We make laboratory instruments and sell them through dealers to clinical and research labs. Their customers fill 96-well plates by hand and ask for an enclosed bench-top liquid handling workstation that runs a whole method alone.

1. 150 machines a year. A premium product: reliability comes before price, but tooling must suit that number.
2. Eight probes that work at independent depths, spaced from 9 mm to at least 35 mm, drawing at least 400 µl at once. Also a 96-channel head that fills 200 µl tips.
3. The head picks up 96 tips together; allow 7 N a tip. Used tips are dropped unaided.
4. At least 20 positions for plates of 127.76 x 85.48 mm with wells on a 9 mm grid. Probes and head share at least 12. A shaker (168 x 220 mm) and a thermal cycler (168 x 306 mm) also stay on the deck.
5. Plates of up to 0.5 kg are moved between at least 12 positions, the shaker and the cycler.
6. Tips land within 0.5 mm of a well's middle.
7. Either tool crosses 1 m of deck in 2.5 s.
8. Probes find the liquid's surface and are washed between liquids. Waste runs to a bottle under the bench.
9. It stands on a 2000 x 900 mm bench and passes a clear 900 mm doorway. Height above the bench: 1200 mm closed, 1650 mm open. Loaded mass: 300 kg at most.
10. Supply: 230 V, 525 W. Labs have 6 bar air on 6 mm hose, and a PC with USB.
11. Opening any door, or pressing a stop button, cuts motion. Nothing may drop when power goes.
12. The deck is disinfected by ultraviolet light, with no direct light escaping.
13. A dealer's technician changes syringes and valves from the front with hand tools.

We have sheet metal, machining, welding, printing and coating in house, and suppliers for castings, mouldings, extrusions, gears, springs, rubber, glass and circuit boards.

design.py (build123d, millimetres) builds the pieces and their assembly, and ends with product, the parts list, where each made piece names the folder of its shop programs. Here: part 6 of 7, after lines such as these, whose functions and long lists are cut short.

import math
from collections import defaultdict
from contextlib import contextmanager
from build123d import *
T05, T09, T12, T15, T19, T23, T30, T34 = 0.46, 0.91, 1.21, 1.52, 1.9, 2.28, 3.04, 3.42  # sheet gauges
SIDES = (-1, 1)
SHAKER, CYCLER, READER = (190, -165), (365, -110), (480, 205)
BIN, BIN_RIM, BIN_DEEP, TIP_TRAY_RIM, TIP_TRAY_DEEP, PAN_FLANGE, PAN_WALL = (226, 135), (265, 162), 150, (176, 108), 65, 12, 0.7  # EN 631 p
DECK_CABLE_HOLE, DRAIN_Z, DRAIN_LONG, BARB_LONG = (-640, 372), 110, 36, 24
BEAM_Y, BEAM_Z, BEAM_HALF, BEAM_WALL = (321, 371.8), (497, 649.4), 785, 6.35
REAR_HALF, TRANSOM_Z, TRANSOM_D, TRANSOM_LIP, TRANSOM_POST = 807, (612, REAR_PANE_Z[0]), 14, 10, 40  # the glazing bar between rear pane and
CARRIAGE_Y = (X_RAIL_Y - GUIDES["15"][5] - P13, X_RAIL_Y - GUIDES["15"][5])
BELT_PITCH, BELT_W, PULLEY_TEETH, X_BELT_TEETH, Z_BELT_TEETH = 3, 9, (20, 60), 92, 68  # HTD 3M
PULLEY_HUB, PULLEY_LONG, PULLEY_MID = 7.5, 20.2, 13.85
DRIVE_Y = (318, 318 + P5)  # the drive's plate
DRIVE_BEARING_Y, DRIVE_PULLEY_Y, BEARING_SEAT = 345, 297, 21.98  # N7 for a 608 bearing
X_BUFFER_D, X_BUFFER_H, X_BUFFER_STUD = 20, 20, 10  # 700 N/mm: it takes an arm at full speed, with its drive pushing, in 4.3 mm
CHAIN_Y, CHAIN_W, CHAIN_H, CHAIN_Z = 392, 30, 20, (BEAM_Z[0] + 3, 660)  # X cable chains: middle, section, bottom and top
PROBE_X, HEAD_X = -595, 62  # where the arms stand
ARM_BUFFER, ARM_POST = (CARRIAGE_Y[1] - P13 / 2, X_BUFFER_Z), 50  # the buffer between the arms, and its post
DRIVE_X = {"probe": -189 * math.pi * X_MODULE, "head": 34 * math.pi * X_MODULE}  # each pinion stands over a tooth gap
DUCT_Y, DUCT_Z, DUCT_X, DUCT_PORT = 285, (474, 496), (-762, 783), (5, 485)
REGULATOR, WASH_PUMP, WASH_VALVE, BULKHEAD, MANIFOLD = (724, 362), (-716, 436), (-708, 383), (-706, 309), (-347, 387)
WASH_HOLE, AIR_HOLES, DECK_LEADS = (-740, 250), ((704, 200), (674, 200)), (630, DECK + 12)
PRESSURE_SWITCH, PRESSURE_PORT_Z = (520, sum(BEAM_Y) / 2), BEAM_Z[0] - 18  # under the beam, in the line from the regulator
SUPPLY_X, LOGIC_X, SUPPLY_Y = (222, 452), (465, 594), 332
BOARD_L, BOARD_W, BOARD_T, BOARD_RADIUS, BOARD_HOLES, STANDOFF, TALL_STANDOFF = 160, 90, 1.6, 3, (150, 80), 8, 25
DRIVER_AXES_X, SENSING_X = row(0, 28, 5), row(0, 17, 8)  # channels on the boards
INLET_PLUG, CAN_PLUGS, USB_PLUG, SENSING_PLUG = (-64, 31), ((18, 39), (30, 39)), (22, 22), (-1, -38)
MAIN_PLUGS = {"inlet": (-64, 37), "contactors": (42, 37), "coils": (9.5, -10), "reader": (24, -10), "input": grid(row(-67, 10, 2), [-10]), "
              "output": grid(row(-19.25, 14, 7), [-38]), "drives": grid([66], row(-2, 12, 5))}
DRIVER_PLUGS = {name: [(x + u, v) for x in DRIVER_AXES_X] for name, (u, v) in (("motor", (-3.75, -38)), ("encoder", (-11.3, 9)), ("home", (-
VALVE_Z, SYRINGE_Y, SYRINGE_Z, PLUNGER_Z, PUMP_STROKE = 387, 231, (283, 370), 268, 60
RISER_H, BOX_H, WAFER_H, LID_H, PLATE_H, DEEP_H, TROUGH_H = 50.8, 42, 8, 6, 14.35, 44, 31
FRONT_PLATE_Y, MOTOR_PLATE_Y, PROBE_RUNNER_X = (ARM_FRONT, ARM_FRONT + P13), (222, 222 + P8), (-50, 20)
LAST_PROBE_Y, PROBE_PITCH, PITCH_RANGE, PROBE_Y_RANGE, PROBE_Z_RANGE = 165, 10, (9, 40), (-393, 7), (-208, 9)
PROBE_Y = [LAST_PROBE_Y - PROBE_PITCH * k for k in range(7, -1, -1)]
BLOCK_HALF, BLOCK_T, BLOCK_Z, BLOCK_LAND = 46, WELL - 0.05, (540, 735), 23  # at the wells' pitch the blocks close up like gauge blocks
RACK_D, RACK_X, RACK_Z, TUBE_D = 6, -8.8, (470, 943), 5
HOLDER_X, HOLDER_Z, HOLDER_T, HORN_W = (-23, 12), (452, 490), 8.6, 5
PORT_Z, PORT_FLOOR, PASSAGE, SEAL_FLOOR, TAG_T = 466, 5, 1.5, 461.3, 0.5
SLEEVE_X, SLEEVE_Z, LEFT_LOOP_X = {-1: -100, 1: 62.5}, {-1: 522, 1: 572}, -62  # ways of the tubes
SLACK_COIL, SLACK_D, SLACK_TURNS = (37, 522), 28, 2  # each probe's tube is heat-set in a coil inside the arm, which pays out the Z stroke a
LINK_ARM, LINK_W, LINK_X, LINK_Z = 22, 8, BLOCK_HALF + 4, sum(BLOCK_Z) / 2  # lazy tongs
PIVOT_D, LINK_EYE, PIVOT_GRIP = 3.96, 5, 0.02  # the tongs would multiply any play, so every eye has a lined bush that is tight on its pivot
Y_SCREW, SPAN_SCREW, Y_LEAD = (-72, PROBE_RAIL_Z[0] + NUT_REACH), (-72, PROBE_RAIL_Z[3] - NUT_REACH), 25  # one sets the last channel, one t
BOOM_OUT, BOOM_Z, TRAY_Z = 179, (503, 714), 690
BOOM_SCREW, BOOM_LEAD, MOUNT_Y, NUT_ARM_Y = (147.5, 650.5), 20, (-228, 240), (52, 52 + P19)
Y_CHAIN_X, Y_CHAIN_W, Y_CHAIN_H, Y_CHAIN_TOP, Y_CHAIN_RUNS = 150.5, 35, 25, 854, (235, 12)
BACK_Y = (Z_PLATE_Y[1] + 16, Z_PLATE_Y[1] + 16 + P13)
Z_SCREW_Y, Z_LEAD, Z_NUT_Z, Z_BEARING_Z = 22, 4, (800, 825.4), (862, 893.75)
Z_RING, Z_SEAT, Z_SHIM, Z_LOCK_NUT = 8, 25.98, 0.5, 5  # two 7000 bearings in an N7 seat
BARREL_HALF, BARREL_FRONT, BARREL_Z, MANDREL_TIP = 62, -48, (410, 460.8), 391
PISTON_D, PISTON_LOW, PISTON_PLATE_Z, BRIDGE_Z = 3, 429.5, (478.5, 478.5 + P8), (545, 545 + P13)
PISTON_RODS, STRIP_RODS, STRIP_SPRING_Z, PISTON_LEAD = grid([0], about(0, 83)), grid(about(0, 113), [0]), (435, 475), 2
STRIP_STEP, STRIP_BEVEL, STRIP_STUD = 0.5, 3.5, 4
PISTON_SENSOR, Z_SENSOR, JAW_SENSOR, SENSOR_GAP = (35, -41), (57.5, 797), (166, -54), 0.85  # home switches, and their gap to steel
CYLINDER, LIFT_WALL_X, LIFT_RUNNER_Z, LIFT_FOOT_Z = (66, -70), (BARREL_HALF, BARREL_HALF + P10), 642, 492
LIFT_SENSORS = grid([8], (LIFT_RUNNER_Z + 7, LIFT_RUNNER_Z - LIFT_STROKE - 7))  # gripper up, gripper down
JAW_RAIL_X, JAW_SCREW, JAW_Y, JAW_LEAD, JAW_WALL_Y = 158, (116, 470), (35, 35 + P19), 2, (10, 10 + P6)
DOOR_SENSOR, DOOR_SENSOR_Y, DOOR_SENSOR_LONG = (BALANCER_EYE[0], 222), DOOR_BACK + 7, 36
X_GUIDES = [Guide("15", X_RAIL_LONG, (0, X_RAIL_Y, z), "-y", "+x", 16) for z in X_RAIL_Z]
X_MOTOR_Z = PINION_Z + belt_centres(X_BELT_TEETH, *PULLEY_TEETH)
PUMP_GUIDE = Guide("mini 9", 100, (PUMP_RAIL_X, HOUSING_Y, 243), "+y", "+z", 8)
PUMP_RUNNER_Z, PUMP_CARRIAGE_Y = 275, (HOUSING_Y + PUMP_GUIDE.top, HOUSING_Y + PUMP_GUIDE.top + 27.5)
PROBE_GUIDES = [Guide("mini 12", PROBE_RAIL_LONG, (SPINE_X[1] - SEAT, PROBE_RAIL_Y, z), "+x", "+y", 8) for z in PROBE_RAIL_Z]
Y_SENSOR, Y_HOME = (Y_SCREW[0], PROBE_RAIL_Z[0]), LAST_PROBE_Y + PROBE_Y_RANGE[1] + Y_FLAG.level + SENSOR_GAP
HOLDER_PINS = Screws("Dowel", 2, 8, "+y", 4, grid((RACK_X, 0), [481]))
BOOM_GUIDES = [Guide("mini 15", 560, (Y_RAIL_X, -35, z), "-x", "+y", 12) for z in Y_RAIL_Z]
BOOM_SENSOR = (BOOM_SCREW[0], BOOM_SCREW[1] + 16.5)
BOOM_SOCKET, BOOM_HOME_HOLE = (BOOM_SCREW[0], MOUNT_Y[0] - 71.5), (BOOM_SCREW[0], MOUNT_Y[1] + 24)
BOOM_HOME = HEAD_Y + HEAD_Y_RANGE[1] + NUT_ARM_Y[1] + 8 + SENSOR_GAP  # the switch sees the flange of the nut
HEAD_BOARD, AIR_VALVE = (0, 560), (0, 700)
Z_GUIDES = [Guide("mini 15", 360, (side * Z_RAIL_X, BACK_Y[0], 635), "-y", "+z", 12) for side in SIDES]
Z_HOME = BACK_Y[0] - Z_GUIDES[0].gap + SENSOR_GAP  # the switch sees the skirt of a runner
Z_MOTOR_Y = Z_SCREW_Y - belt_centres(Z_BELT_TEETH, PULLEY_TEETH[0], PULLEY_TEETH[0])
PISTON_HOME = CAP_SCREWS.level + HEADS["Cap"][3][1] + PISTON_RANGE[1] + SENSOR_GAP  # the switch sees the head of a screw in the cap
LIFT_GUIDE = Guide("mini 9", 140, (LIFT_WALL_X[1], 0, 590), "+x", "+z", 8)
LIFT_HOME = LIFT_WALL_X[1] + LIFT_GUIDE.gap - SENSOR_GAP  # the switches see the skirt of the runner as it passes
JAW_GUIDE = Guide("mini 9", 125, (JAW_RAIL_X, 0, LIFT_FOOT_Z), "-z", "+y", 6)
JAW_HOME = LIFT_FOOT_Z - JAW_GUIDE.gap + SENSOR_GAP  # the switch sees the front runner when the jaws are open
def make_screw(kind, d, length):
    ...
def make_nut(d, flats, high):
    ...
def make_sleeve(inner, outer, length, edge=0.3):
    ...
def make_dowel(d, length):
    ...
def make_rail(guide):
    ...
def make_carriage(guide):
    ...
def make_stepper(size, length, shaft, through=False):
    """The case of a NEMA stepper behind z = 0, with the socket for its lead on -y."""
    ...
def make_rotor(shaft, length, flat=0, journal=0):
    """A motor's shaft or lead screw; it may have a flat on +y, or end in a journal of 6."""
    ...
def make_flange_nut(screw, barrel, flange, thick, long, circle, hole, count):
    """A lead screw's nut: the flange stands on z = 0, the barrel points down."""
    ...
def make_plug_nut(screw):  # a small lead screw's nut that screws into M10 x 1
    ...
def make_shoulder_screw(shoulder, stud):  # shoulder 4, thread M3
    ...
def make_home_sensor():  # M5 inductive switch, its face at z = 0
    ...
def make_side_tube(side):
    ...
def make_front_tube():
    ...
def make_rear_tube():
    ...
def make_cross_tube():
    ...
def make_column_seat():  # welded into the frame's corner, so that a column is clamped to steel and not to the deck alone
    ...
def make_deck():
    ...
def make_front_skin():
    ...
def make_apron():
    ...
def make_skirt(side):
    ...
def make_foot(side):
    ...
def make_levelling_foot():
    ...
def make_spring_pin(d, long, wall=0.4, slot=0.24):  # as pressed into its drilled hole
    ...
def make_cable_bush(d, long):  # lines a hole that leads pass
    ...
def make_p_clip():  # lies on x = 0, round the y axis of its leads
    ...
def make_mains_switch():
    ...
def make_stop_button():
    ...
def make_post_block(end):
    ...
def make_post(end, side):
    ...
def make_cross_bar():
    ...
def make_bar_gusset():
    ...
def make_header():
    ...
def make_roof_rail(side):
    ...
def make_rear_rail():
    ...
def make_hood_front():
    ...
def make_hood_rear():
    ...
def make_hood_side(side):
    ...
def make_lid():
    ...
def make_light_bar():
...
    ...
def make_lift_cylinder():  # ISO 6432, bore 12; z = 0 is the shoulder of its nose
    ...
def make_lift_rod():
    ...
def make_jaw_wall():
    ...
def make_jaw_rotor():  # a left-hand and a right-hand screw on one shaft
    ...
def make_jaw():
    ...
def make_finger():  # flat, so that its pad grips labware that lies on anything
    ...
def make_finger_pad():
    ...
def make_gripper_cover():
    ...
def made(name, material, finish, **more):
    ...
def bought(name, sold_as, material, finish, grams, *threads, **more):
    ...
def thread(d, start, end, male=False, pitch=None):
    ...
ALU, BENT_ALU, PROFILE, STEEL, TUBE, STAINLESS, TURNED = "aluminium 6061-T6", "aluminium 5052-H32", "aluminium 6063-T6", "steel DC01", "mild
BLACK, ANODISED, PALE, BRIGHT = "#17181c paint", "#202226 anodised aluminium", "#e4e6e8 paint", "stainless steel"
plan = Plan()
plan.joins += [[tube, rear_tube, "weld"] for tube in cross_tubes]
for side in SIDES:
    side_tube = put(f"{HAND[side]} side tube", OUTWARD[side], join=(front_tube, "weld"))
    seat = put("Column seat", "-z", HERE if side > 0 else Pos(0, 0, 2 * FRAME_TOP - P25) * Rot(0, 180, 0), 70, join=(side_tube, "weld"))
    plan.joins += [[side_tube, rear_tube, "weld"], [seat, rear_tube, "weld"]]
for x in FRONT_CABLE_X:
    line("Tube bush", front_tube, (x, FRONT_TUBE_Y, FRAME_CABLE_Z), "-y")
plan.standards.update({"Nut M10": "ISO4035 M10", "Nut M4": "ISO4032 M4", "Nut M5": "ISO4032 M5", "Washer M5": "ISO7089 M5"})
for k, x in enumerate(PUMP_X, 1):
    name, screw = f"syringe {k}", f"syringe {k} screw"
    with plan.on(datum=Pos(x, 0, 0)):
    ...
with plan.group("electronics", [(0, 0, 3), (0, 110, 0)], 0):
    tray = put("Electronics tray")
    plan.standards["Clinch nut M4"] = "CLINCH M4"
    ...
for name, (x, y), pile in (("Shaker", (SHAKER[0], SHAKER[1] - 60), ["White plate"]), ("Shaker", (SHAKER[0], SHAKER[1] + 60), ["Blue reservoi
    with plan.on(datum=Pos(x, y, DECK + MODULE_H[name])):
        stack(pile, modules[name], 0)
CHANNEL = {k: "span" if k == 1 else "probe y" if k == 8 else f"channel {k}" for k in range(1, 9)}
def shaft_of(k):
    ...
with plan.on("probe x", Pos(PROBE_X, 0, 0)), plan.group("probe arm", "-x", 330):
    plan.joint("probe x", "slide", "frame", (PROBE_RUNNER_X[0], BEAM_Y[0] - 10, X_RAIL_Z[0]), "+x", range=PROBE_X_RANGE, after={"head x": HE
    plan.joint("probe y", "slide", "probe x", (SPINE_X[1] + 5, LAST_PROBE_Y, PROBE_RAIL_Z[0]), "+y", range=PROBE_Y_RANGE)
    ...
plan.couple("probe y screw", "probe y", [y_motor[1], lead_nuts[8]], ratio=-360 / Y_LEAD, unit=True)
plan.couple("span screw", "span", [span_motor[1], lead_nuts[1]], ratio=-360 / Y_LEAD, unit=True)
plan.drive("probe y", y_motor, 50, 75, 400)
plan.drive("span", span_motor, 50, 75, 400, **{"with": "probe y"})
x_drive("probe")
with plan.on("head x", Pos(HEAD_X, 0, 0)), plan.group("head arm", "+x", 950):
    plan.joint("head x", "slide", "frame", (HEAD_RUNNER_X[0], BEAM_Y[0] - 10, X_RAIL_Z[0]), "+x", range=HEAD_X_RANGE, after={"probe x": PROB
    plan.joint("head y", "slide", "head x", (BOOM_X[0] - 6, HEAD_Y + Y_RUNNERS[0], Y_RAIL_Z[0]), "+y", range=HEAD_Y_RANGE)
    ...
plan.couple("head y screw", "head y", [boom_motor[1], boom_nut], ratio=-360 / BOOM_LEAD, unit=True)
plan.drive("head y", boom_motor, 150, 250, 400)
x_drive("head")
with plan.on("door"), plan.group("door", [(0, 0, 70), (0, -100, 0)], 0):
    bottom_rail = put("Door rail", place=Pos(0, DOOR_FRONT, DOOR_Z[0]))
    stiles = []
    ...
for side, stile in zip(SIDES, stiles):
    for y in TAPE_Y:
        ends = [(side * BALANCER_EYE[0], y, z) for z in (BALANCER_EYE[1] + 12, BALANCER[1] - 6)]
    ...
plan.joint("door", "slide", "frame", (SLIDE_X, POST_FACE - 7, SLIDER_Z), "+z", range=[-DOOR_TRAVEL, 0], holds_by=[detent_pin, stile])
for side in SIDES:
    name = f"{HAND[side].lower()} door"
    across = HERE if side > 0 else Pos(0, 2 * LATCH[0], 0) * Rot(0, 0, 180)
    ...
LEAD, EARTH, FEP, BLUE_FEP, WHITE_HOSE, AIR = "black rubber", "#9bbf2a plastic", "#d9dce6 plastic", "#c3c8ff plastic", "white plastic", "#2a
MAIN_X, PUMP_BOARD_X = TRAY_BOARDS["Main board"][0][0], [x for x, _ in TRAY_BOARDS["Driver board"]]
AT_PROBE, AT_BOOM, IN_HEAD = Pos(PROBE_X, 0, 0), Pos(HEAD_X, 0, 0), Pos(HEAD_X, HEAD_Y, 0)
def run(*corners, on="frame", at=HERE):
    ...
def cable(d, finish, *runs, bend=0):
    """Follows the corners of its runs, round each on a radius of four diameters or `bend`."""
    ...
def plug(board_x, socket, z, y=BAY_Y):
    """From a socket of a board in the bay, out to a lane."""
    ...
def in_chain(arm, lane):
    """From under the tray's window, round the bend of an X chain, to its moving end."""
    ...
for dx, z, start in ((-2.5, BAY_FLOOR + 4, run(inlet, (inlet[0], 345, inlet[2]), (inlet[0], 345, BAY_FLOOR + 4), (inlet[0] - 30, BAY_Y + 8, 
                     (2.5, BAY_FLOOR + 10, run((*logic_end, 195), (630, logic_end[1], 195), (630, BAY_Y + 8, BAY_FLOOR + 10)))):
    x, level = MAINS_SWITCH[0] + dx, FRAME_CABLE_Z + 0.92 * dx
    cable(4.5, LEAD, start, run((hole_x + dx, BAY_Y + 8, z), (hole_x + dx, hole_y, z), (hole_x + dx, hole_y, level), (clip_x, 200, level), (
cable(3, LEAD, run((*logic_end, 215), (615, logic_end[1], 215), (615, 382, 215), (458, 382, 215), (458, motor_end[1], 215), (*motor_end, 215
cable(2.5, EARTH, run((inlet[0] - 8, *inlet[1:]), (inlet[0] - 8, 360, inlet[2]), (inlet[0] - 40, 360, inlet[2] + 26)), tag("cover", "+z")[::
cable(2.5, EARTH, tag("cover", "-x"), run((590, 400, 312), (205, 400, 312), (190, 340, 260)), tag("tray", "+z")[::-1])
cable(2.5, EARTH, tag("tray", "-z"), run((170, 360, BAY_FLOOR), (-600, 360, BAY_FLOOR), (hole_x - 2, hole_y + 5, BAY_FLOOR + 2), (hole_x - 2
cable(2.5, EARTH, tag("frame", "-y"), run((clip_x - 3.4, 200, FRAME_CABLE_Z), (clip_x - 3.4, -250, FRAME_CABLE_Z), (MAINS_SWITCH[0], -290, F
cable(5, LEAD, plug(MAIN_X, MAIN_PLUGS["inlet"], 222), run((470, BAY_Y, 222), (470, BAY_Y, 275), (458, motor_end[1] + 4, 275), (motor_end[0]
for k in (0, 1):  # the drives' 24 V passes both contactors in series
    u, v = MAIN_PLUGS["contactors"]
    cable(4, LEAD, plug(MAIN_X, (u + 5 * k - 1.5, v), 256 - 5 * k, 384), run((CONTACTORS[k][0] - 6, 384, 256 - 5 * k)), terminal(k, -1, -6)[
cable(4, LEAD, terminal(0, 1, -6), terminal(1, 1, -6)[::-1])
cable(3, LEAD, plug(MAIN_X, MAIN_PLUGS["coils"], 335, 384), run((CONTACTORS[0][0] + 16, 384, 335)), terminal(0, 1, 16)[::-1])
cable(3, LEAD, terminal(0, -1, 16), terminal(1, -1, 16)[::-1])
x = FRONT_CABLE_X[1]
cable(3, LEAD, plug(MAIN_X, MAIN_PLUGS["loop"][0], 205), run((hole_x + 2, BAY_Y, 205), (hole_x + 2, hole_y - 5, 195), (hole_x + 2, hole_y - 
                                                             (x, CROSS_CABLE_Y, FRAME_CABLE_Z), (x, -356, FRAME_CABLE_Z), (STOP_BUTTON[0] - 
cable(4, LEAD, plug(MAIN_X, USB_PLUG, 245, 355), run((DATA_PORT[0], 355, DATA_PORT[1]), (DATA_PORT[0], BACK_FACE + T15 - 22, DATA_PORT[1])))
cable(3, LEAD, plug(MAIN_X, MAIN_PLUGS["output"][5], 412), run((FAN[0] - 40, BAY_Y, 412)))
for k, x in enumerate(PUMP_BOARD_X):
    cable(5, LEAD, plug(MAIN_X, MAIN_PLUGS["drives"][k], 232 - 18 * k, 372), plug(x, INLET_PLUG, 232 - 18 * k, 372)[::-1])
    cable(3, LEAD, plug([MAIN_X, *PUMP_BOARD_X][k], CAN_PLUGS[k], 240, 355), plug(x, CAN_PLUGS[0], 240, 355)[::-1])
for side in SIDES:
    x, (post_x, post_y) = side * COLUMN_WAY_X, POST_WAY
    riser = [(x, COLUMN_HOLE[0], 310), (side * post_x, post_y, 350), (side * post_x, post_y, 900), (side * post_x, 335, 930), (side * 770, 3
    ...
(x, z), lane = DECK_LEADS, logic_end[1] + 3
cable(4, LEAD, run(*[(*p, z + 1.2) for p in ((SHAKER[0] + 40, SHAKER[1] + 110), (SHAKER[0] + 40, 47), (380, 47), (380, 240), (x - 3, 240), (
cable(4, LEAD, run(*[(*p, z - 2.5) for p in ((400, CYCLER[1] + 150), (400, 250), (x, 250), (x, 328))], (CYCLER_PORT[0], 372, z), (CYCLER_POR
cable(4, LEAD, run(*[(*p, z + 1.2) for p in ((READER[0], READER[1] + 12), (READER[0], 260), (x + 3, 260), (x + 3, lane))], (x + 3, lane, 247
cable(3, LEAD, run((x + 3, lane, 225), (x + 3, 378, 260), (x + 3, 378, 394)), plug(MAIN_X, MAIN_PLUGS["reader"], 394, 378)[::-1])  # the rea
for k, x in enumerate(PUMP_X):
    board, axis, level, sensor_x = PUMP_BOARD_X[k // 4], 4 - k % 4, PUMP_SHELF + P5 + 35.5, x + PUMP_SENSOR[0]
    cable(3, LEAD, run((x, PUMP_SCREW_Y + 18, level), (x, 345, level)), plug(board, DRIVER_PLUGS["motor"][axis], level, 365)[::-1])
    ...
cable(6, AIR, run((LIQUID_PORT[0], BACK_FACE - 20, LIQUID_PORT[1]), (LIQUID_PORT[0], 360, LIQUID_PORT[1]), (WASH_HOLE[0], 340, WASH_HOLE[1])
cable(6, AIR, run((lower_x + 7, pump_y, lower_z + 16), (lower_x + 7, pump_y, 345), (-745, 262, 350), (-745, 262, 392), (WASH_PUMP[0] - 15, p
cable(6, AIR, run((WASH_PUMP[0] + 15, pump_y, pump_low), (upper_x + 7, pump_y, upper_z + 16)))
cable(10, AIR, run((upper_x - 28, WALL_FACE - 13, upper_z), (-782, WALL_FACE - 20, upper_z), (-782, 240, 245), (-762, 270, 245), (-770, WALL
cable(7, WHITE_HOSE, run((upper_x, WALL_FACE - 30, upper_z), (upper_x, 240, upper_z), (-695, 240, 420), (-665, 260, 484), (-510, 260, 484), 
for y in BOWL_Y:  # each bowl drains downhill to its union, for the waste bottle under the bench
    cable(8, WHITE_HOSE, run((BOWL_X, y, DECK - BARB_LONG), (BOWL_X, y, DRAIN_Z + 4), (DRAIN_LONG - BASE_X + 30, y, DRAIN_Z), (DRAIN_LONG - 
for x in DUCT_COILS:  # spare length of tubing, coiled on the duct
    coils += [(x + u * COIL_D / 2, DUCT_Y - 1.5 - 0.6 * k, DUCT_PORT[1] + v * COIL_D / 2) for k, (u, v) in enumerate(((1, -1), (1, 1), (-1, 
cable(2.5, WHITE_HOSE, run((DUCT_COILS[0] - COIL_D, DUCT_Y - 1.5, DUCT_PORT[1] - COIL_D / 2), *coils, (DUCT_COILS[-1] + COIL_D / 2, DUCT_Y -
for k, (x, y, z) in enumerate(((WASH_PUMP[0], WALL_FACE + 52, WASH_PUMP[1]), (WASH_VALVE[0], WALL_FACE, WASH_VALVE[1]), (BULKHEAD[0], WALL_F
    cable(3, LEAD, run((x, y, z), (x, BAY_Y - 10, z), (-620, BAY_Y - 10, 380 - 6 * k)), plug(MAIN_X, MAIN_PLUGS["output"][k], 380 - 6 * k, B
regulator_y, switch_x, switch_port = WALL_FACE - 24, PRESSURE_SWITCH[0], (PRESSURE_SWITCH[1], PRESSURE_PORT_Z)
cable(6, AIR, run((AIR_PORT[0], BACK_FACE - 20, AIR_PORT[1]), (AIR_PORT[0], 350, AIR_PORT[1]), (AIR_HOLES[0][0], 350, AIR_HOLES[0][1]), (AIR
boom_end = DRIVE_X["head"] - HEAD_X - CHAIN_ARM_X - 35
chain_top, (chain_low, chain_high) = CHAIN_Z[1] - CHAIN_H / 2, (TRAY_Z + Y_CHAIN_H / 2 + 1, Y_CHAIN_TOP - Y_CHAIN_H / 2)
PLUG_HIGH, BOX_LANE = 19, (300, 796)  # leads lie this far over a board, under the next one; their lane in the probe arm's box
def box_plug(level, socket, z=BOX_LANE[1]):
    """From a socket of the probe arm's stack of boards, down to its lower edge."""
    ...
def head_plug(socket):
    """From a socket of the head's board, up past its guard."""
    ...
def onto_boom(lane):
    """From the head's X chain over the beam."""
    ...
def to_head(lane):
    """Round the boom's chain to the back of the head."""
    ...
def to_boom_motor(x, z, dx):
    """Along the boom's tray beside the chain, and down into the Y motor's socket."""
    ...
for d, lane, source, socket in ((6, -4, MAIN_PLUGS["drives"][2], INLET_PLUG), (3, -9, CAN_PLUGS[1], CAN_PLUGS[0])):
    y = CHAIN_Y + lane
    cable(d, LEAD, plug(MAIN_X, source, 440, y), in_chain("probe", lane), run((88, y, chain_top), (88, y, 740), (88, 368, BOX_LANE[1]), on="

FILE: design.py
cable(6, LEAD, plug(MAIN_X, MAIN_PLUGS["drives"][3], 432, CHAIN_Y - 4), run((12, CHAIN_Y - 4, 432)), in_chain("head", -4)[1:], onto_boom(-4), to_head(-4), head_plug(INLET_PLUG)[::-1])
for level in (0, 1):
    cable(3, LEAD, box_plug(level, INLET_PLUG), box_plug(level + 1, INLET_PLUG)[::-1])
    cable(3, LEAD, box_plug(level, CAN_PLUGS[1]), box_plug(level + 1, CAN_PLUGS[0])[::-1])
cable(4, AIR, run((REGULATOR[0] - 34, regulator_y, REGULATOR[1] - 5), (AIR_HOLES[1][0] + 14, regulator_y, 300), (AIR_HOLES[1][0], 285, AIR_HOLES[1][1]), (AIR_HOLES[1][0], 360, AIR_HOLES[1][1]), (AIR_HOLES[1][0], 370, 440), (switch_x + 80, *switch_port), (switch_x + 20, *switch_port)))
cable(3, LEAD, run((*PRESSURE_SWITCH, BEAM_Z[0] - 26), (*PRESSURE_SWITCH, 415)), plug(PUMP_BOARD_X[1], DRIVER_PLUGS["home"][0], 415, 358)[::-1])
cable(4, AIR, run((switch_x - 20, *switch_port), (switch_x - 80, *switch_port), (380, 370, 440), (300, 370, 440)),
      in_chain("head", 4), onto_boom(4), to_head(4), run((5, BACK_Y[1] + 8, 760), (5, BACK_Y[1] + 8, AIR_VALVE[1] + 20), on="head y", at=IN_HEAD))
motor_socket = (DRIVE_Y[1] + 71.5, X_MOTOR_Z - 26)
x = DRIVE_X["probe"] - PROBE_X
for dx, lane, socket in ((-2, -66, INLET_PLUG), (2, 60, CAN_PLUGS[1])):
    cable(3, LEAD, run((x + dx, *motor_socket), (x + dx, motor_socket[0], 702), (lane, 380, 702), (lane, 333, 750), (lane, 333, BOX_LANE[1]), on="probe x", at=AT_PROBE), box_plug(2, socket)[::-1])

# The head arm's X and Y motors: 24 V from a fuse of their own, and CAN, which goes on through both to the head's board.
x, beside = DRIVE_X["head"] - HEAD_X, Y_CHAIN_X + 22

for k, (d, lane, source) in enumerate(((4, 9, (MAIN_X, MAIN_PLUGS["drives"][4])), (3, -9, (PUMP_BOARD_X[1], CAN_PLUGS[1])))):
    y, into, out, z = CHAIN_Y + lane, x - 5 + 3.4 * k, x + 5 - 3.4 * k, TRAY_Z + 6 + 4 * k
    cable(d, LEAD, plug(*source, 426, y), run((12, y, 426)), in_chain("head", lane)[1:],
          run((boom_end, y, chain_top), (boom_end, y, 713 - 4 * k), (into, motor_socket[0], 713 - 4 * k), (into, *motor_socket), on="head x", at=AT_BOOM))
    cable(d, LEAD, run((out, *motor_socket), (out, motor_socket[0], 713 - 4 * k), (beside, 372, 713 - 4 * k), (beside, 290, z), on="head x", at=AT_BOOM), to_boom_motor(beside, z, 5 - 3.4 * k))
cable(3, LEAD, to_boom_motor(Y_CHAIN_X - 24, TRAY_Z + 6, -5)[:0:-1], run((Y_CHAIN_X - 24, 110, TRAY_Z + 6), (Y_CHAIN_X - 9, 110, chain_low), on="head x", at=AT_BOOM), to_head(-9), head_plug(CAN_PLUGS[0])[::-1])
cable(3, LEAD, run((BOOM_SENSOR[0], BOOM_HOME + 25, BOOM_SENSOR[1]), (*BOOM_HOME_HOLE, BOOM_SENSOR[1]), (*BOOM_HOME_HOLE, TRAY_Z + 20), on="head x", at=AT_BOOM), to_boom_motor(beside, TRAY_Z + 14, -1.6))

# ---- Probe arm: the eight tubes run in two sleeves, each twisted with its level-sensing wire
def to_box(x, y, level, socket):
    end = box_plug(level, socket)
    lane = end[0][1].X - PROBE_X
    return run((x, y, 815), (lane, BOX_LANE[0], 815), (lane, *BOX_LANE), on="probe x", at=AT_PROBE) + end[::-1]


moving_x = {-1: LEFT_LOOP_X, 1: SLEEVE_X[1]}  # the left sleeve's loop lies flat under the carriers; the right one stands upright
for k in range(1, 9):
    (x, z), side = shaft_of(k), 1 if k % 2 else -1
    lane = -side * (38.7 + 3.2 * ((8 - k) // 2))
    for kind, y in (("motor", MOTOR_PLATE_Y[1] + 45.5), ("encoder", MOTOR_PLATE_Y[1] + 42)):
        cable(3, LEAD, run((x - side * 17, y, z), (lane, y, z), on="probe x", at=AT_PROBE), to_box(lane, y, (k - 1) // 4, DRIVER_PLUGS[kind][1 + (k - 1) % 4]))
    wire = box_plug(2, (SENSING_X[4 * (side > 0) + (k - 1) // 2] + SENSING_PLUG[0], SENSING_PLUG[1]), 850)
    cable(2, BLUE_FEP, run((SLEEVE_X[side], 303 + 3 * side, 825), on="probe x", at=AT_PROBE), wire[::-1])
    reach, back, y = (135 if side > 0 else -170) - side * 7 * (k // 2), SLEEVE_X[1] - 10 if side > 0 else LEFT_LOOP_X, PROBE_Y[k - 1]
    cable(1, LEAD, run((side * 14, y, HOLDER_Z[0] - 1.4), (side * 22, y, HOLDER_Z[0] - 1.4), (side * 28, y, PORT_Z - 1.5), (side * 33, y, PORT_Z - 1.5), on=f"probe z {k}", at=AT_PROBE))
    coil = [(side * (SLACK_COIL[0] + u * SLACK_D / 2), y + 0.55 * (n - 2 * SLACK_TURNS), SLACK_COIL[1] + v * SLACK_D / 2) for n, (u, v) in enumerate(((1, 1), (-1, 1), (-1, -1), (1, -1)) * SLACK_TURNS)]
    hanging_loop = run((reach, y, 408 + 3 * k), (reach + side * 10, y, 426 + 3 * k), (coil[0][0], coil[0][1], 490), *coil, (back + side * 2, y + 5, SLACK_COIL[1] + 6), on=CHANNEL[k], at=AT_PROBE)
    cable(2, BLUE_FEP, run((side * (PORT_FLOOR + 16), y, PORT_Z), (side * 40, y, PORT_Z), on=f"probe z {k}", at=AT_PROBE), hanging_loop,
          run((back, LAST_PROBE_Y - 20, SLEEVE_Z[side] - 8), (moving_x[side], LAST_PROBE_Y - 50, SLEEVE_Z[side]), on="probe y", at=AT_PROBE), bend=SLACK_D / 2)
for side, x in SLEEVE_X.items():
    z, back, lane, port_x = SLEEVE_Z[side], SLEEVE_Z[side] + 38 * (side > 0), 2.5 if side > 0 else 7.5, DUCT_PORT[0] + 3 * side
    sleeve_run = run((moving_x[side], LAST_PROBE_Y - 50, z), (moving_x[side], -75, z), on="probe y", at=AT_PROBE) + run((x, -75, back), (x, 262, back), (x, 262, 825), (x, 303 + 3 * side, 825), (88, 303 + 3 * side, 825), (88, 303 + 3 * side, 765 + 6 * side), (92, CHAIN_Y + lane, 735 + 6 * side), (92, CHAIN_Y + lane, chain_top), on="probe x", at=AT_PROBE)
    cable(5, BLUE_FEP, sleeve_run, in_chain("probe", lane)[::-1], run((port_x, 345, 440), (port_x, 345, DUCT_PORT[1]), (port_x, DUCT_Y + 12, DUCT_PORT[1])))
for level, (x, z) in enumerate((Y_SCREW, SPAN_SCREW)):
    for kind, y in (("motor", MOTOR_PLATE_Y[1] + 45.5), ("encoder", MOTOR_PLATE_Y[1] + 42)):
        lane = -108 + 7 * level
        cable(3, LEAD, run((x - 19, y, z), (lane, y, z), (lane, y, 725), on="probe x", at=AT_PROBE), to_box(-92 + 4 * level, y, level, DRIVER_PLUGS[kind][0]))
cable(3, LEAD, run((Y_SENSOR[0], Y_HOME + 25, Y_SENSOR[1]), (Y_SENSOR[0], 254, Y_SENSOR[1]), (-106, 254, Y_SENSOR[1]), (-106, 254, 725), on="probe x", at=AT_PROBE), to_box(-84, 254, 0, DRIVER_PLUGS["home"][0]))

# ---- Head: leads and air go over the top of the back plate and hang in loops beside the Z slide
def over_the_top(x, socket):
    return head_plug(socket) + run((x, 110, 730), (x, 110, 930), (x, 30, 930), on="head y", at=IN_HEAD)


def hanging(x, lane, inset=0):
    y, low = 30 - inset, 530 + inset
    return run((lane, y, 860), (lane, y, low), on="head y", at=IN_HEAD) + run((lane, -y, low), (lane, -y, 690 + 6 * x), on="head z", at=IN_HEAD)


for x, dy, socket in ((36, -2, INLET_PLUG), (30, 2, CAN_PLUGS[1])):
    y, z = Z_MOTOR_Y + dy, Z_BEARING_Z[1] - 106.5
    cable(3, LEAD, over_the_top(x, socket), run((52, y, 930), (52, y, z), (26, y, z), on="head y", at=IN_HEAD))
cable(3, LEAD, over_the_top(-62, DRIVER_PLUGS["motor"][4]), hanging(0, -94.5), run((-45, -45, 690), (0, -45, 640), (0, -45, BRIDGE_Z[1] + 35.5), (0, -19, BRIDGE_Z[1] + 35.5), on="head z", at=IN_HEAD))
cable(3, LEAD, over_the_top(-56, DRIVER_PLUGS["motor"][3]), hanging(1, -91.3), run((30, -30, 696), (30, -30, 570), on="head z", at=IN_HEAD),
      run((75, -30, 570), (75, -30, 600), (75, -22, 540), (75, -22, JAW_SCREW[1]), (JAW_SCREW[0] - 12, JAW_WALL_Y[0] - 27.5, JAW_SCREW[1]), on="gripper lift", at=IN_HEAD))
for k, port in enumerate((8, 142)):
    x, z = AIR_VALVE[0] + 10 * k - 5, BRIDGE_Z[1] + port
    valve = run((x, BACK_Y[1] + 8, AIR_VALVE[1] - 20), (x, BACK_Y[1] + 8, 655 - 8 * k), (-42 - 6 * k, 108, 655 - 8 * k), (-42 - 6 * k, 108, 930), (-42 - 6 * k, 30, 930), on="head y", at=IN_HEAD)
    cable(4, AIR, valve, hanging(2 + k, -81 + 4.5 * k), run((42, -28, 702 + 6 * k), (42, -28, z), (CYLINDER[0], -24, z), (CYLINDER[0], CYLINDER[1] + 20, z), on="head z", at=IN_HEAD))
for k, side in enumerate((1, -1)):
    x = AIR_VALVE[0] + side * 35
    cable(3, LEAD, head_plug(DRIVER_PLUGS["valve"][3 * k]), run((x, BACK_Y[1] + 8, 672), (x, BACK_Y[1] + 8, AIR_VALVE[1] - 11), on="head y", at=IN_HEAD))
cable(3, LEAD, head_plug(DRIVER_PLUGS["home"][2]), run((Z_SENSOR[0], 112, 720), (Z_SENSOR[0], 112, Z_SENSOR[1]), (Z_SENSOR[0], Z_HOME + 25, Z_SENSOR[1]), on="head y", at=IN_HEAD))
cable(3, LEAD, over_the_top(-36, DRIVER_PLUGS["home"][4]), hanging(4, -88.1), run((PISTON_SENSOR[0], -41, 714), (*PISTON_SENSOR, PISTON_HOME + 25), on="head z", at=IN_HEAD))
cable(2.5, LEAD, over_the_top(-30, DRIVER_PLUGS["home"][3]), hanging(5, -85), run((26, -34, 720), (26, -34, 610), on="head z", at=IN_HEAD),
      run((75, -34, 610), (75, -34, 655), (89.5, -34, 655), (89.5, -34, 500.3), (161, -34, 500.3), (161, -34, 528), (*JAW_SENSOR, 528), (*JAW_SENSOR, JAW_HOME + 25), on="gripper lift", at=IN_HEAD), bend=6)
for k, (y, z) in enumerate(LIFT_SENSORS):  # the lower switch's lead passes in front of the bridge
    way_down = [(20, -24, 732), (20, -57, 700), (20, -57, z), (32, -12, z)] if k else [(32, -24, 726), (32, y, 690)]
    cable(3, LEAD, over_the_top(6 * k - 24, DRIVER_PLUGS["home"][k]), hanging(6 + k, 4 * k - 92, 6), run(*way_down, (32, y, z), (LIFT_HOME - 25, y, z), on="head z", at=IN_HEAD))

if __name__ == "__main__":
    assembly = Compound(children=[
        *plan.copies("Front tube", make_front_tube()),  # Front tube
        *plan.copies("Cross tube", make_cross_tube()),  # Cross tube
        *plan.copies("Rear tube", make_rear_tube()),  # Rear tube
        *plan.copies("Left side tube", make_side_tube(-1)),  # Left side tube
        *plan.copies("Right side tube", make_side_tube(1)),  # Right side tube
        *plan.copies("Column seat", make_column_seat()),  # Column seat
        *plan.copies("Tube bush", make_cable_bush(14, 27)),  # Tube bush
        *plan.copies("Deck", make_deck()),  # Deck
        *plan.copies("Deck bush", make_cable_bush(20, 11)),  # Deck bush
        *plan.copies("Wash bowl", make_wash_bowl()),  # Wash bowl
        *plan.copies("Drain barb", make_drain_barb()),  # Drain barb
        *plan.copies("Drain union", make_port(16, 8, DRAIN_LONG + 4, DRAIN_LONG)),  # Drain union
        *plan.copies("Port nut M16", make_nut(16, 19, 5)),  # Port nut M16
        *plan.copies("Column", make_column()),  # Column
        *plan.copies("Column bush", make_cable_bush(28, 20)),  # Column bush
        *plan.copies("Front skin", make_front_skin()),  # Front skin
        *plan.copies("Mains switch", make_mains_switch()),  # Mains switch
        *plan.copies("Stop button", make_stop_button()),  # Stop button
        *plan.copies("Button nut", make_nut(16, 19, 3)),  # Button nut
        *plan.copies("Apron", make_apron()),  # Apron
        *plan.copies("Left foot", make_foot(-1)),  # Left foot
        *plan.copies("Levelling foot", make_levelling_foot()),  # Levelling foot
        *plan.copies("Left skirt", make_skirt(-1)),  # Left skirt
        *plan.copies("Right foot", make_foot(1)),  # Right foot
        *plan.copies("Right skirt", make_skirt(1)),  # Right skirt
        *plan.copies("Beam", make_beam()),  # Beam
        *plan.copies("X rail", make_rail(X_GUIDES[0])),  # X rail
        *plan.copies("X rack", make_x_rack()),  # X rack
        *plan.copies("Chain tray", make_chain_tray()),  # Chain tray
        *plan.copies("Rear wall", make_rear_wall()),  # Rear wall
        *plan.copies("Tube duct", make_tube_duct()),  # Tube duct
        *plan.copies("Wall bush", make_cable_bush(14, 4)),  # Wall bush
        *plan.copies("Air regulator", make_air_regulator()),  # Air regulator
        *plan.copies("Pressure switch", make_pressure_switch()),  # Pressure switch
        *plan.copies("Wash pump", make_wash_pump()),  # Wash pump
        *plan.copies("Wash valve", make_wash_valve()),  # Wash valve
        *plan.copies("Pump housing", make_pump_housing()),  # Pump housing
        *plan.copies("Service plate", make_service_plate()),  # Service plate
        *plan.copies("Manifold", make_manifold()),  # Manifold
        *plan.copies("Trunking", make_trunking()),  # Trunking
        *plan.copies("Pump face", make_pump_face()),  # Pump face
        *plan.copies("Pump rail", make_rail(PUMP_GUIDE)),  # Pump rail
        *plan.copies("Pump runner", make_carriage(PUMP_GUIDE)),  # Pump runner
        *plan.copies("Valve", make_valve()),  # Valve
        *plan.copies("Pump bracket", make_pump_bracket()),  # Pump bracket
        *plan.copies("Home sensor", make_home_sensor()),  # Home sensor
        *plan.copies("Pump motor", make_stepper(17, 40, 8)),  # Pump motor
        *plan.copies("Pump rotor", make_rotor(8, 130)),  # Pump rotor
        *plan.copies("Pump nut", make_flange_nut(8, 10.2, 22, 4.6, 15, 16, 3, 2)),  # Pump nut
        *plan.copies("Pump carriage", make_pump_carriage()),  # Pump carriage
        *plan.copies("Syringe", make_syringe()),  # Syringe
        *plan.copies("Plunger", make_plunger()),  # Plunger
        *plan.copies("Plunger spacer", make_sleeve(3.2, 7, PUMP_CARRIAGE_Y[0] - SYRINGE_Y - 2.5)),  # Plunger spacer
        *plan.copies("Electronics tray", make_electronics_tray()),  # Electronics tray
        *plan.copies("Motor supply", make_supply(SUPPLY_X, 41, 127)),  # Motor supply
        *plan.copies("Logic supply", make_supply(LOGIC_X, 30, 97)),  # Logic supply
        *plan.copies("Earth tag", make_sleeve(4.3, 9, 1)),  # Earth tag
        *plan.copies("Toothed washer", make_sleeve(4.3, 8, 0.8, 0.1)),  # Toothed washer
        *plan.copies("P-clip", make_p_clip()),  # P-clip
        *plan.copies("Contactor", make_contactor()),  # Contactor
        *plan.copies("Clinch nut M4", make_clinch_nut()),  # Clinch nut M4
        *plan.copies("Standoff", make_standoff(STANDOFF, 4)),  # Standoff
        *plan.copies("Main board", make_board()),  # Main board
        *plan.copies("Driver board", make_board()),  # Driver board
        *plan.copies("Waste cover", make_waste_cover()),  # Waste cover
        *plan.copies("Tip chute", make_tip_chute()),  # Tip chute
        *plan.copies("Waste bin", make_pan(BIN_RIM, BIN_DEEP)),  # Waste bin
        *plan.copies("Tip tray", make_pan(TIP_TRAY_RIM, TIP_TRAY_DEEP)),  # Tip tray
        *plan.copies("Tip store", make_tip_store()),  # Tip store
        *plan.copies("Shaker", make_module("Shaker", SHAKER, 220)),  # Shaker
        *plan.copies("Thermal cycler", make_module("Thermal cycler", CYCLER, 300)),  # Thermal cycler
        *plan.copies("Barcode reader", make_barcode_reader()),  # Barcode reader
        *plan.copies("Cycler drawer", make_cycler_drawer()),  # Cycler drawer
        *plan.copies("Nest spring", make_nest_spring()),  # Nest spring
        *plan.copies("Nest", make_nest()),  # Nest
        *plan.copies("Nest seat", make_nest_seat()),  # Nest seat
        *plan.copies("Riser", make_riser()),  # Riser
        *plan.copies("Deep-well plate", make_microplate(DEEP_H)),  # Deep-well plate
        *plan.copies("White plate", make_microplate(PLATE_H)),  # White plate
        *plan.copies("Tip box", make_tip_box()),  # Tip box
        *plan.copies("Black tip wafer", make_tip_wafer(8, 5)),  # Black tip wafer
        *plan.copies("Trough", make_trough()),  # Trough
        *plan.copies("Blue tip wafer", make_tip_wafer(0, 5.5)),  # Blue tip wafer
        *plan.copies("Box lid", make_box_lid()),  # Box lid
        *plan.copies("Blue plate", make_microplate(PLATE_H)),  # Blue plate
        *plan.copies("PCR plate", make_tip_wafer(7, 5)),  # PCR plate
        *plan.copies("Blue reservoir", make_microplate(DEEP_H)),  # Blue reservoir
        *plan.copies("Probe carriage plate", make_probe_carriage_plate()),  # Probe carriage plate
        *plan.copies("X runner", make_carriage(X_GUIDES[0])),  # X runner
        *plan.copies("Motor plate", make_motor_plate()),  # Motor plate
        *plan.copies("Probe motor", make_stepper(14, 50, 5)),  # Probe motor
        *plan.copies("Probe rotor", make_rotor(5, 20, flat=15)),  # Probe rotor
        *plan.copies("Coupler", make_coupler()),  # Coupler
        *plan.copies("Probe Y motor", make_stepper(17, 48, 10)),  # Probe Y motor
        *plan.copies("Probe Y rotor", make_rotor(10, MOTOR_PLATE_Y[1] - FRONT_PLATE_Y[1] + 7, journal=8)),  # Probe Y rotor
        *plan.copies("Spine", make_spine()),  # Spine
        *plan.copies("Probe Y rail", make_rail(PROBE_GUIDES[0])),  # Probe Y rail
        *plan.copies("Sled", make_sled()),  # Sled
        *plan.copies("Channel carrier", make_channel_carrier()),  # Channel carrier
        *plan.copies("Probe Y runner", make_carriage(PROBE_GUIDES[0])),  # Probe Y runner
        *plan.copies("Shim washer", make_sleeve(3.2, 7, 0.5)),  # Shim washer
        *plan.copies("Probe Y nut", make_flange_nut(10, 16, 28, 5, 20, 22, 3.4, 2)),  # Probe Y nut
        *plan.copies("Channel block", make_channel_block()),  # Channel block
        *plan.copies("Rack bush", make_probe_bush(RACK_D)),  # Rack bush
        *plan.copies("Probe tube bush", make_probe_bush(TUBE_D)),  # Probe tube bush
        *plan.copies("Probe holder", make_probe_holder()),  # Probe holder
        *plan.copies("Probe rack", make_probe_rack()),  # Probe rack
        *plan.copies("Probe tube", make_probe_tube()),  # Probe tube
        *plan.copies("Tip adapter", make_tip_adapter()),  # Tip adapter
        *plan.copies("Needle", make_needle()),  # Needle
        *plan.copies("Tube fitting", make_tube_fitting()),  # Tube fitting
        *plan.copies("Probe seal", make_o_ring(2)),  # Probe seal
        *plan.copies("Sensing tag", make_sensing_tag()),  # Sensing tag
        *plan.copies("Ejector foot", make_ejector_foot()),  # Ejector foot
        *plan.copies("Ejector sleeve", make_ejector_sleeve()),  # Ejector sleeve
        *plan.copies("Ejector spring", make_ejector_spring()),  # Ejector spring
        *plan.copies("Drag plunger", make_drag_plunger()),  # Drag plunger
        *plan.copies("Probe pinion", make_probe_pinion()),  # Probe pinion
        *plan.copies("Pinion keeper", make_pinion_keeper()),  # Pinion keeper
        *plan.copies("Square shaft", make_square_shaft()),  # Square shaft
        *plan.copies("Shaft journal", make_shaft_journal()),  # Shaft journal
        *plan.copies("Front plate", make_front_plate()),  # Front plate
        *plan.copies("Screw bush", make_sleeve(6.04, 9, 8)),  # Screw bush
        *plan.copies("Stay", make_stay()),  # Stay
        *plan.copies("Link spacer", make_sleeve(4.1, 7, LINK_X - BLOCK_HALF)),  # Link spacer
        *plan.copies("Link bush", make_sleeve(PIVOT_D - PIVOT_GRIP, LINK_EYE + 0.04, T19, 0.15)),  # Link bush
        *plan.copies("Inner end link", make_span_link([1], True)),  # Inner end link
        *plan.copies("Outer end link", make_span_link([1], False)),  # Outer end link

        *plan.copies("Inner link", make_span_link(SIDES, True)),  # Inner link
        *plan.copies("Outer link", make_span_link(SIDES, False)),  # Outer link
        *plan.copies("Centre pivot", make_shoulder_screw(8, 4)),  # Centre pivot
        *plan.copies("End pivot", make_shoulder_screw(2, 3)),  # End pivot
        *plan.copies("Left arm cover", make_arm_cover(-1)),  # Left arm cover
        *plan.copies("Right arm cover", make_arm_cover(1)),  # Right arm cover
        *plan.copies("Arm nose", make_arm_nose()),  # Arm nose
        *plan.copies("Nose strip", make_nose_strip()),  # Nose strip
        *plan.copies("Drive plate", make_drive_plate()),  # Drive plate
        *plan.copies("Bearing housing", make_bearing_housing()),  # Bearing housing
        *plan.copies("Bearing outer ring", make_sleeve(13, 22, 7)),  # Bearing outer ring
        *plan.copies("Bearing inner ring", make_sleeve(8, 12.5, 7)),  # Bearing inner ring
        *plan.copies("Drive pinion", make_drive_pinion()),  # Drive pinion
        *plan.copies("Axis motor", make_stepper(23, 76, 8)),  # Axis motor
        *plan.copies("Axis rotor", make_rotor(8, 24, flat=15)),  # Axis rotor
        *plan.copies("Pulley spacer", make_sleeve(8.2, 11, DRIVE_Y[1] - DRIVE_PULLEY_Y - PULLEY_LONG)),  # Pulley spacer
        *plan.copies("Large pulley", make_pulley(PULLEY_TEETH[1])),  # Large pulley
        *plan.copies("Small pulley", make_pulley(PULLEY_TEETH[0])),  # Small pulley
        *plan.copies("X belt", make_belt(X_BELT_TEETH, *PULLEY_TEETH[::-1])),  # X belt
        *plan.copies("Chain arm", make_chain_arm()),  # Chain arm
        *plan.copies("Chain bracket", make_chain_bracket()),  # Chain bracket
        *plan.copies("Drive spacer", make_sleeve(5.3, 10, DRIVE_Y[0] - CARRIAGE_Y[1])),  # Drive spacer
        *plan.copies("Probe chain", make_x_chain("probe")),  # Probe chain
        *plan.copies("Box back", make_box_back()),  # Box back
        *plan.copies("Tall standoff", make_standoff(TALL_STANDOFF, 6)),  # Tall standoff
        *plan.copies("Sensing board", make_board()),  # Sensing board
        *plan.copies("Board box", make_board_box()),  # Board box
        *plan.copies("Head carriage plate", make_head_carriage_plate()),  # Head carriage plate
        *plan.copies("Buffer post", make_hexagon_post(6, 10, ARM_POST)),  # Buffer post
        *plan.copies("Boom", make_boom()),  # Boom
        *plan.copies("Boom rail", make_rail(BOOM_GUIDES[0])),  # Boom rail
        *plan.copies("Y plate", make_y_plate()),  # Y plate
        *plan.copies("Boom runner", make_carriage(BOOM_GUIDES[0])),  # Boom runner
        *plan.copies("Nut arm", make_nut_arm()),  # Nut arm
        *plan.copies("Boom nut", make_flange_nut(12, 24, 40, 8, 34, 22.6, 4.5, 4)),  # Boom nut
        *plan.copies("Rear mount", make_boom_mount(1)),  # Rear mount
        *plan.copies("Front mount", make_boom_mount(0)),  # Front mount
        *plan.copies("Boom motor", make_stepper(23, 76, 12)),  # Boom motor
        *plan.copies("Boom rotor", make_rotor(12, MOUNT_Y[1] - MOUNT_Y[0] + 8, journal=9)),  # Boom rotor
        *plan.copies("Back plate", make_back_plate()),  # Back plate
        *plan.copies("Z rail", make_rail(Z_GUIDES[0])),  # Z rail
        *plan.copies("Z plate", make_z_plate()),  # Z plate
        *plan.copies("Z runner", make_carriage(Z_GUIDES[0])),  # Z runner
        *plan.copies("Z nut block", make_z_nut_block()),  # Z nut block
        *plan.copies("Z nut", make_flange_nut(12, 24, 40, 8, 34, 22.6, 4.5, 4)),  # Z nut
        *plan.copies("Cylinder block", make_cylinder_block()),  # Cylinder block
        *plan.copies("Mandrel", make_mandrel()),  # Mandrel
        *plan.copies("Piston seal", make_o_ring(PISTON_D)),  # Piston seal
        *plan.copies("Seal plate", make_seal_plate()),  # Seal plate
        *plan.copies("Stripper plate", make_stripper_plate()),  # Stripper plate
        *plan.copies("Stripper spring", make_stripper_spring()),  # Stripper spring
        *plan.copies("Stripper rod", make_shoulder_screw(STRIP_SPRING_Z[1] - BARREL_Z[0], STRIP_STUD)),  # Stripper rod
        *plan.copies("Piston rod", make_sleeve(0, 5.99, BRIDGE_Z[0] - BARREL_Z[1] + 15.8, 0.5)),  # Piston rod
        *plan.copies("Piston plate", make_piston_plate()),  # Piston plate
        *plan.copies("Piston bush", make_piston_bush()),  # Piston bush
        *plan.copies("Piston", make_piston()),  # Piston
        *plan.copies("Piston cap", make_piston_cap()),  # Piston cap
        *plan.copies("Bridge", make_bridge()),  # Bridge
        *plan.copies("Piston motor", make_stepper(17, 40, 14, through=True)),  # Piston motor
        *plan.copies("Piston rotor", make_sleeve(8, 14, 30)),  # Piston rotor
        *plan.copies("Piston screw", make_piston_screw()),  # Piston screw
        *plan.copies("Lift wall", make_lift_wall()),  # Lift wall
        *plan.copies("Z rib", make_z_rib()),  # Z rib
        *plan.copies("Lift rail", make_rail(LIFT_GUIDE)),  # Lift rail
        *plan.copies("Lift runner", make_carriage(LIFT_GUIDE)),  # Lift runner
        *plan.copies("Lift arm", make_lift_arm()),  # Lift arm
        *plan.copies("Lift dog", make_lift_dog()),  # Lift dog
        *plan.copies("Jaw rail", make_rail(JAW_GUIDE)),  # Jaw rail
        *plan.copies("Jaw wall", make_jaw_wall()),  # Jaw wall
        *plan.copies("Jaw motor", make_stepper(11, 32, 5, through=True)),  # Jaw motor
        *plan.copies("Jaw rotor", make_jaw_rotor()),  # Jaw rotor
        *plan.copies("Jaw", make_jaw()),  # Jaw
        *plan.copies("Jaw runner", make_carriage(JAW_GUIDE)),  # Jaw runner
        *plan.copies("Jaw nut", make_plug_nut(5)),  # Jaw nut
        *plan.copies("Finger", make_finger()),  # Finger
        *plan.copies("Finger pad", make_finger_pad()),  # Finger pad
        *plan.copies("Gripper cover", make_gripper_cover()),  # Gripper cover
        *plan.copies("Lift cylinder", make_lift_cylinder()),  # Lift cylinder
        *plan.copies("Lift rod", make_lift_rod()),  # Lift rod
        *plan.copies("Z bearing block", make_z_bearing_block()),  # Z bearing block
        *plan.copies("Z screw", make_z_screw()),  # Z screw
        *plan.copies("Bearing shim", make_sleeve(10.1, 15, Z_SHIM, 0.1)),  # Bearing shim
        *plan.copies("Z lock nut", make_nut(10, 16, Z_LOCK_NUT)),  # Z lock nut
        *plan.copies("Z bearing outer ring", make_sleeve(18, 26, Z_RING)),  # Z bearing outer ring
        *plan.copies("Z bearing inner ring", make_sleeve(10, 17.5, Z_RING)),  # Z bearing inner ring
        *plan.copies("Z motor plate", make_z_motor_plate()),  # Z motor plate
        *plan.copies("Brake motor", make_stepper(23, 111, 8)),  # Brake motor
        *plan.copies("Brake rotor", make_rotor(8, 24, flat=15)),  # Brake rotor
        *plan.copies("Z belt", make_belt(Z_BELT_TEETH, PULLEY_TEETH[0], PULLEY_TEETH[0])),  # Z belt
        *plan.copies("Board guard", make_board_guard()),  # Board guard
        *plan.copies("Air valve", make_air_valve()),  # Air valve
        *plan.copies("Chain strap", make_chain_strap()),  # Chain strap
        *plan.copies("Boom chain bracket", make_boom_chain_bracket()),  # Boom chain bracket
        *plan.copies("Head cover", make_head_cover()),  # Head cover
        *plan.copies("Crown", make_crown()),  # Crown
        *plan.copies("Crown lid", make_crown_lid()),  # Crown lid
        *plan.copies("Boom tray", make_boom_tray()),  # Boom tray
        *plan.copies("Tray bush", make_cable_bush(20, 4)),  # Tray bush
        *plan.copies("Boom chain", make_boom_chain()),  # Boom chain
        *plan.copies("Boom cover", make_boom_cover()),  # Boom cover
        *plan.copies("Head chain", make_x_chain("head")),  # Head chain
        *plan.copies("X stop", make_x_stop()),  # X stop
        *plan.copies("X striker", make_x_striker()),  # X striker
        *plan.copies("X buffer", make_buffer(X_BUFFER_D, X_BUFFER_H, 6, X_BUFFER_STUD)),  # X buffer
        *plan.copies("Front post block", make_post_block("front")),  # Front post block
        *plan.copies("Left front post", make_post("front", -1)),  # Left front post
        *plan.copies("Rear post block", make_post_block("rear")),  # Rear post block
        *plan.copies("Left rear post", make_post("rear", -1)),  # Left rear post
        *plan.copies("Left roof rail", make_roof_rail(-1)),  # Left roof rail
        *plan.copies("Right front post", make_post("front", 1)),  # Right front post
        *plan.copies("Right rear post", make_post("rear", 1)),  # Right rear post
        *plan.copies("Right roof rail", make_roof_rail(1)),  # Right roof rail
        *plan.copies("Cross bar", make_cross_bar()),  # Cross bar
        *plan.copies("Bar gusset", make_bar_gusset()),  # Bar gusset
        *plan.copies("Header", make_header()),  # Header
        *plan.copies("Light bar", make_light_bar()),  # Light bar
        *plan.copies("Rear rail", make_rear_rail()),  # Rear rail
        *plan.copies("Door track", make_door_track()),  # Door track
        *plan.copies("Door buffer", make_buffer(22, 11, 4, 4)),  # Door buffer
        *plan.copies("Door sensor", make_sleeve(0, 8, DOOR_SENSOR_LONG)),  # Door sensor
        *plan.copies("Door target", make_buffer(8, 6, 3, 5)),  # Door target
        *plan.copies("Door balancer", make_door_balancer()),  # Door balancer
        *plan.copies("Door rail", make_door_rail()),  # Door rail
        *plan.copies("Corner key", make_corner_key()),  # Corner key
        *plan.copies("Door stile", make_door_stile()),  # Door stile
        *plan.copies("Slot nut", make_slot_nut()),  # Slot nut
        *plan.copies("Door slider", make_door_slider()),  # Door slider
        *plan.copies("Door shoe", make_door_shoe()),  # Door shoe
        *plan.copies("Balancer eye", make_balancer_eye()),  # Balancer eye
        *plan.copies("Door pane", make_door_pane()),  # Door pane
        *plan.copies("Door handle", make_door_handle()),  # Door handle
        *plan.copies("Balancer tape", make_balancer_tape()),  # Balancer tape
        *plan.copies("Door detent", make_door_detent()),  # Door detent
        *plan.copies("Detent pin", make_detent_pin()),  # Detent pin
        *plan.copies("Lock nut M8", make_nut(8, 13, 4)),  # Lock nut M8
        *plan.copies("Door switch", make_door_switch()),  # Door switch
        *plan.copies("Side pane", make_side_pane()),  # Side pane
        *plan.copies("Side door front stile", make_side_door_stile(0)),  # Side door front stile
        *plan.copies("Side door rear stile", make_side_door_stile(1)),  # Side door rear stile
        *plan.copies("Side door rail", make_side_door_rail()),  # Side door rail
        *plan.copies("Door magnet", make_door_magnet()),  # Door magnet
        *plan.copies("Knob", make_knob()),  # Knob
        *plan.copies("Hinge fixed leaf", make_hinge_leaf(True)),  # Hinge fixed leaf
        *plan.copies("Hinge door leaf", make_hinge_leaf(False)),  # Hinge door leaf
        *plan.copies("Left hood side", make_hood_side(-1)),  # Left hood side
        *plan.copies("Right hood side", make_hood_side(1)),  # Right hood side
        *plan.copies("Hood front", make_hood_front()),  # Hood front
        *plan.copies("Hood rear", make_hood_rear()),  # Hood rear
        *plan.copies("Lid", make_lid()),  # Lid
        *plan.copies("UV lamp", make_uv_lamp()),  # UV lamp
        *plan.copies("UV shade", make_uv_shade()),  # UV shade
        *plan.copies("Rear pane", make_rear_pane()),  # Rear pane
        *plan.copies("Rear transom", make_rear_transom()),  # Rear transom
        *plan.copies("Transom post", make_hexagon_post(4, 8, TRANSOM_POST)),  # Transom post
        *plan.copies("Post shim", make_sleeve(4.1, 8, 0.5, 0.1)),  # Post shim
        *plan.copies("Rear cover", make_rear_cover()),  # Rear cover
        *plan.copies("Fan", make_fan()),  # Fan
        *plan.copies("Mains inlet", make_mains_inlet()),  # Mains inlet
        *plan.copies("Data port", make_port(22, 12, 14)),  # Data port
        *plan.copies("Cycler port", make_port(22, 16, 14)),  # Cycler port
        *plan.copies("Port nut M22", make_nut(22, 26, 3)),  # Port nut M22
        *plan.copies("Fluid port", make_port(14, 6, 26)),  # Fluid port
        *plan.copies("Port nut M14", make_nut(14, 17, 4)),  # Port nut M14
        *plan.copies("Nut M10", make_nut(10, 16, 5)),  # Nut M10
        *plan.copies("Nut M4", make_nut(4, 7, 3.2)),  # Nut M4
        *plan.copies("Nut M5", make_nut(5, 8, 4.7)),  # Nut M5
        *plan.copies("Washer M5", make_sleeve(5.3, 10, 1, 0.1)),  # Washer M5
        *plan.copies("Button screw M4x8", make_screw("Button", 4, 8)),  # Button screw M4x8
        *plan.copies("Cap screw M4x35", make_screw("Cap", 4, 35)),  # Cap screw M4x35
        *plan.copies("Flat screw M5x16", make_screw("Flat", 5, 16)),  # Flat screw M5x16
        *plan.copies("Cap screw M4x20", make_screw("Cap", 4, 20)),  # Cap screw M4x20
        *plan.copies("Cap screw M8x50", make_screw("Cap", 8, 50)),  # Cap screw M8x50
        *plan.copies("Button screw M4x10", make_screw("Button", 4, 10)),  # Button screw M4x10
        *plan.copies("Button screw M4x16", make_screw("Button", 4, 16)),  # Button screw M4x16
        *plan.copies("Cap screw M6x12", make_screw("Cap", 6, 12)),  # Cap screw M6x12
        *plan.copies("Button screw M3x6", make_screw("Button", 3, 6)),  # Button screw M3x6
        *plan.copies("Cap screw M8x40", make_screw("Cap", 8, 40)),  # Cap screw M8x40
        *plan.copies("Cap screw M4x16", make_screw("Cap", 4, 16)),  # Cap screw M4x16
        *plan.copies("Cap screw M4x14", make_screw("Cap", 4, 14)),  # Cap screw M4x14
        *plan.copies("Button screw M3x8", make_screw("Button", 3, 8)),  # Button screw M3x8
        *plan.copies("Cap screw M3x8", make_screw("Cap", 3, 8)),  # Cap screw M3x8
        *plan.copies("Cap screw M3x12", make_screw("Cap", 3, 12)),  # Cap screw M3x12
        *plan.copies("Dowel 5x24", make_dowel(5, 24)),  # Dowel 5x24
        *plan.copies("Cap screw M3x30", make_screw("Cap", 3, 30)),  # Cap screw M3x30
        *plan.copies("Cap screw M4x10", make_screw("Cap", 4, 10)),  # Cap screw M4x10
        *plan.copies("Cap screw M3x35", make_screw("Cap", 3, 35)),  # Cap screw M3x35
        *plan.copies("Flat screw M4x10", make_screw("Flat", 4, 10)),  # Flat screw M4x10
        *plan.copies("Cap screw M4x12", make_screw("Cap", 4, 12)),  # Cap screw M4x12
        *plan.copies("Flat screw M4x12", make_screw("Flat", 4, 12)),  # Flat screw M4x12
        *plan.copies("Set screw M3x4", make_screw("Set", 3, 4)),  # Set screw M3x4
        *plan.copies("Flat screw M4x25", make_screw("Flat", 4, 25)),  # Flat screw M4x25
        *plan.copies("Spring pin", make_spring_pin(HOLDER_PINS.d, HOLDER_PINS.length)),  # Spring pin
        *plan.copies("Cap screw M4x60", make_screw("Cap", 4, 60)),  # Cap screw M4x60
        *plan.copies("Cap screw M3x10", make_screw("Cap", 3, 10)),  # Cap screw M3x10
        *plan.copies("Dowel 5x35", make_dowel(5, 35)),  # Dowel 5x35
        *plan.copies("Flat screw M4x20", make_screw("Flat", 4, 20)),  # Flat screw M4x20
        *plan.copies("Cap screw M5x25", make_screw("Cap", 5, 25)),  # Cap screw M5x25
        *plan.copies("Flat screw M3x12", make_screw("Flat", 3, 12)),  # Flat screw M3x12
        *plan.copies("Cap screw M5x20", make_screw("Cap", 5, 20)),  # Cap screw M5x20
        *plan.copies("Set screw M4x4", make_screw("Set", 4, 4)),  # Set screw M4x4
        *plan.copies("Cap screw M4x8", make_screw("Cap", 4, 8)),  # Cap screw M4x8
        *plan.copies("Cap screw M5x40", make_screw("Cap", 5, 40)),  # Cap screw M5x40
        *plan.copies("Button screw M4x6", make_screw("Button", 4, 6)),  # Button screw M4x6
        *plan.copies("Dowel 6x30", make_dowel(6, 30)),  # Dowel 6x30
        *plan.copies("Cap screw M8x35", make_screw("Cap", 8, 35)),  # Cap screw M8x35
        *plan.copies("Cap screw M5x16", make_screw("Cap", 5, 16)),  # Cap screw M5x16
        *plan.copies("Flat screw M3x10", make_screw("Flat", 3, 10)),  # Flat screw M3x10
        *plan.copies("Cap screw M3x16", make_screw("Cap", 3, 16)),  # Cap screw M3x16
        *plan.copies("Dowel 4x16", make_dowel(4, 16)),  # Dowel 4x16
        *plan.copies("Cap screw M3x6", make_screw("Cap", 3, 6)),  # Cap screw M3x6
        *plan.copies("Cap screw M2.5x10", make_screw("Cap", 2.5, 10)),  # Cap screw M2.5x10
        *plan.copies("Cap screw M3x25", make_screw("Cap", 3, 25)),  # Cap screw M3x25
        *plan.copies("Cap screw M6x25", make_screw("Cap", 6, 25)),  # Cap screw M6x25
        *plan.copies("Cap screw M3x20", make_screw("Cap", 3, 20)),  # Cap screw M3x20
        *plan.copies("Dowel 6x20", make_dowel(6, 20)),  # Dowel 6x20
        *plan.copies("Cap screw M6x45", make_screw("Cap", 6, 45)),  # Cap screw M6x45
        *plan.copies("Button screw M5x12", make_screw("Button", 5, 12)),  # Button screw M5x12
        *plan.copies("Cap screw M6x20", make_screw("Cap", 6, 20)),  # Cap screw M6x20
        *plan.copies("Flat screw M4x14", make_screw("Flat", 4, 14)),  # Flat screw M4x14
        *plan.copies("Button screw M4x12", make_screw("Button", 4, 12)),  # Button screw M4x12
        *plan.copies("Cap screw M5x12", make_screw("Cap", 5, 12)),  # Cap screw M5x12
        *plan.copies("Flat screw M4x16", make_screw("Flat", 4, 16)),  # Flat screw M4x16
        *plan.copies("Button screw M4x30", make_screw("Button", 4, 30)),  # Button screw M4x30
    ])

    pieces = {
        **made("Front tube", TUBE, BLACK), **made("Rear tube", TUBE, BLACK), **made("Cross tube", TUBE, BLACK),
        **made("Left side tube", TUBE, BLACK), **made("Right side tube", TUBE, BLACK), **made("Column seat", TUBE, BLACK),
        **made("Deck", ALU, "#6d7075 anodised aluminium"), **made("Front skin", STEEL, BLACK), **made("Apron", BENT_ALU, BLACK),

        **made("Left foot", TUBE, BLACK), **made("Right foot", TUBE, BLACK), **made("Left skirt", STEEL, BLACK), **made("Right skirt", STEEL, BLACK),
        **bought("Levelling foot", "levelling foot M10 x 33, base 50", "steel", "black plastic", 45, thread(10, (0, 0, 7), (0, 0, 40), male=True)),
        **bought("Tube bush", "cable grommet 14 x 27", "rubber", "black rubber", 2), **bought("Deck bush", "cable grommet 20 x 11", "rubber", "black rubber", 1.5), **bought("Column bush", "cable grommet 28 x 20", "rubber", "black rubber", 3),
        **bought("Mains switch", "rocker switch 21 x 15, two poles, 250 V 10 A", "PA6", "black plastic", 5),
        **bought("Stop button", "latching stop button 16, two break contacts, 24 V 3 A", "PC", "#e01820 plastic", 10, thread(16, (0, 0, 0), (0, 0, -14), True, 1)),
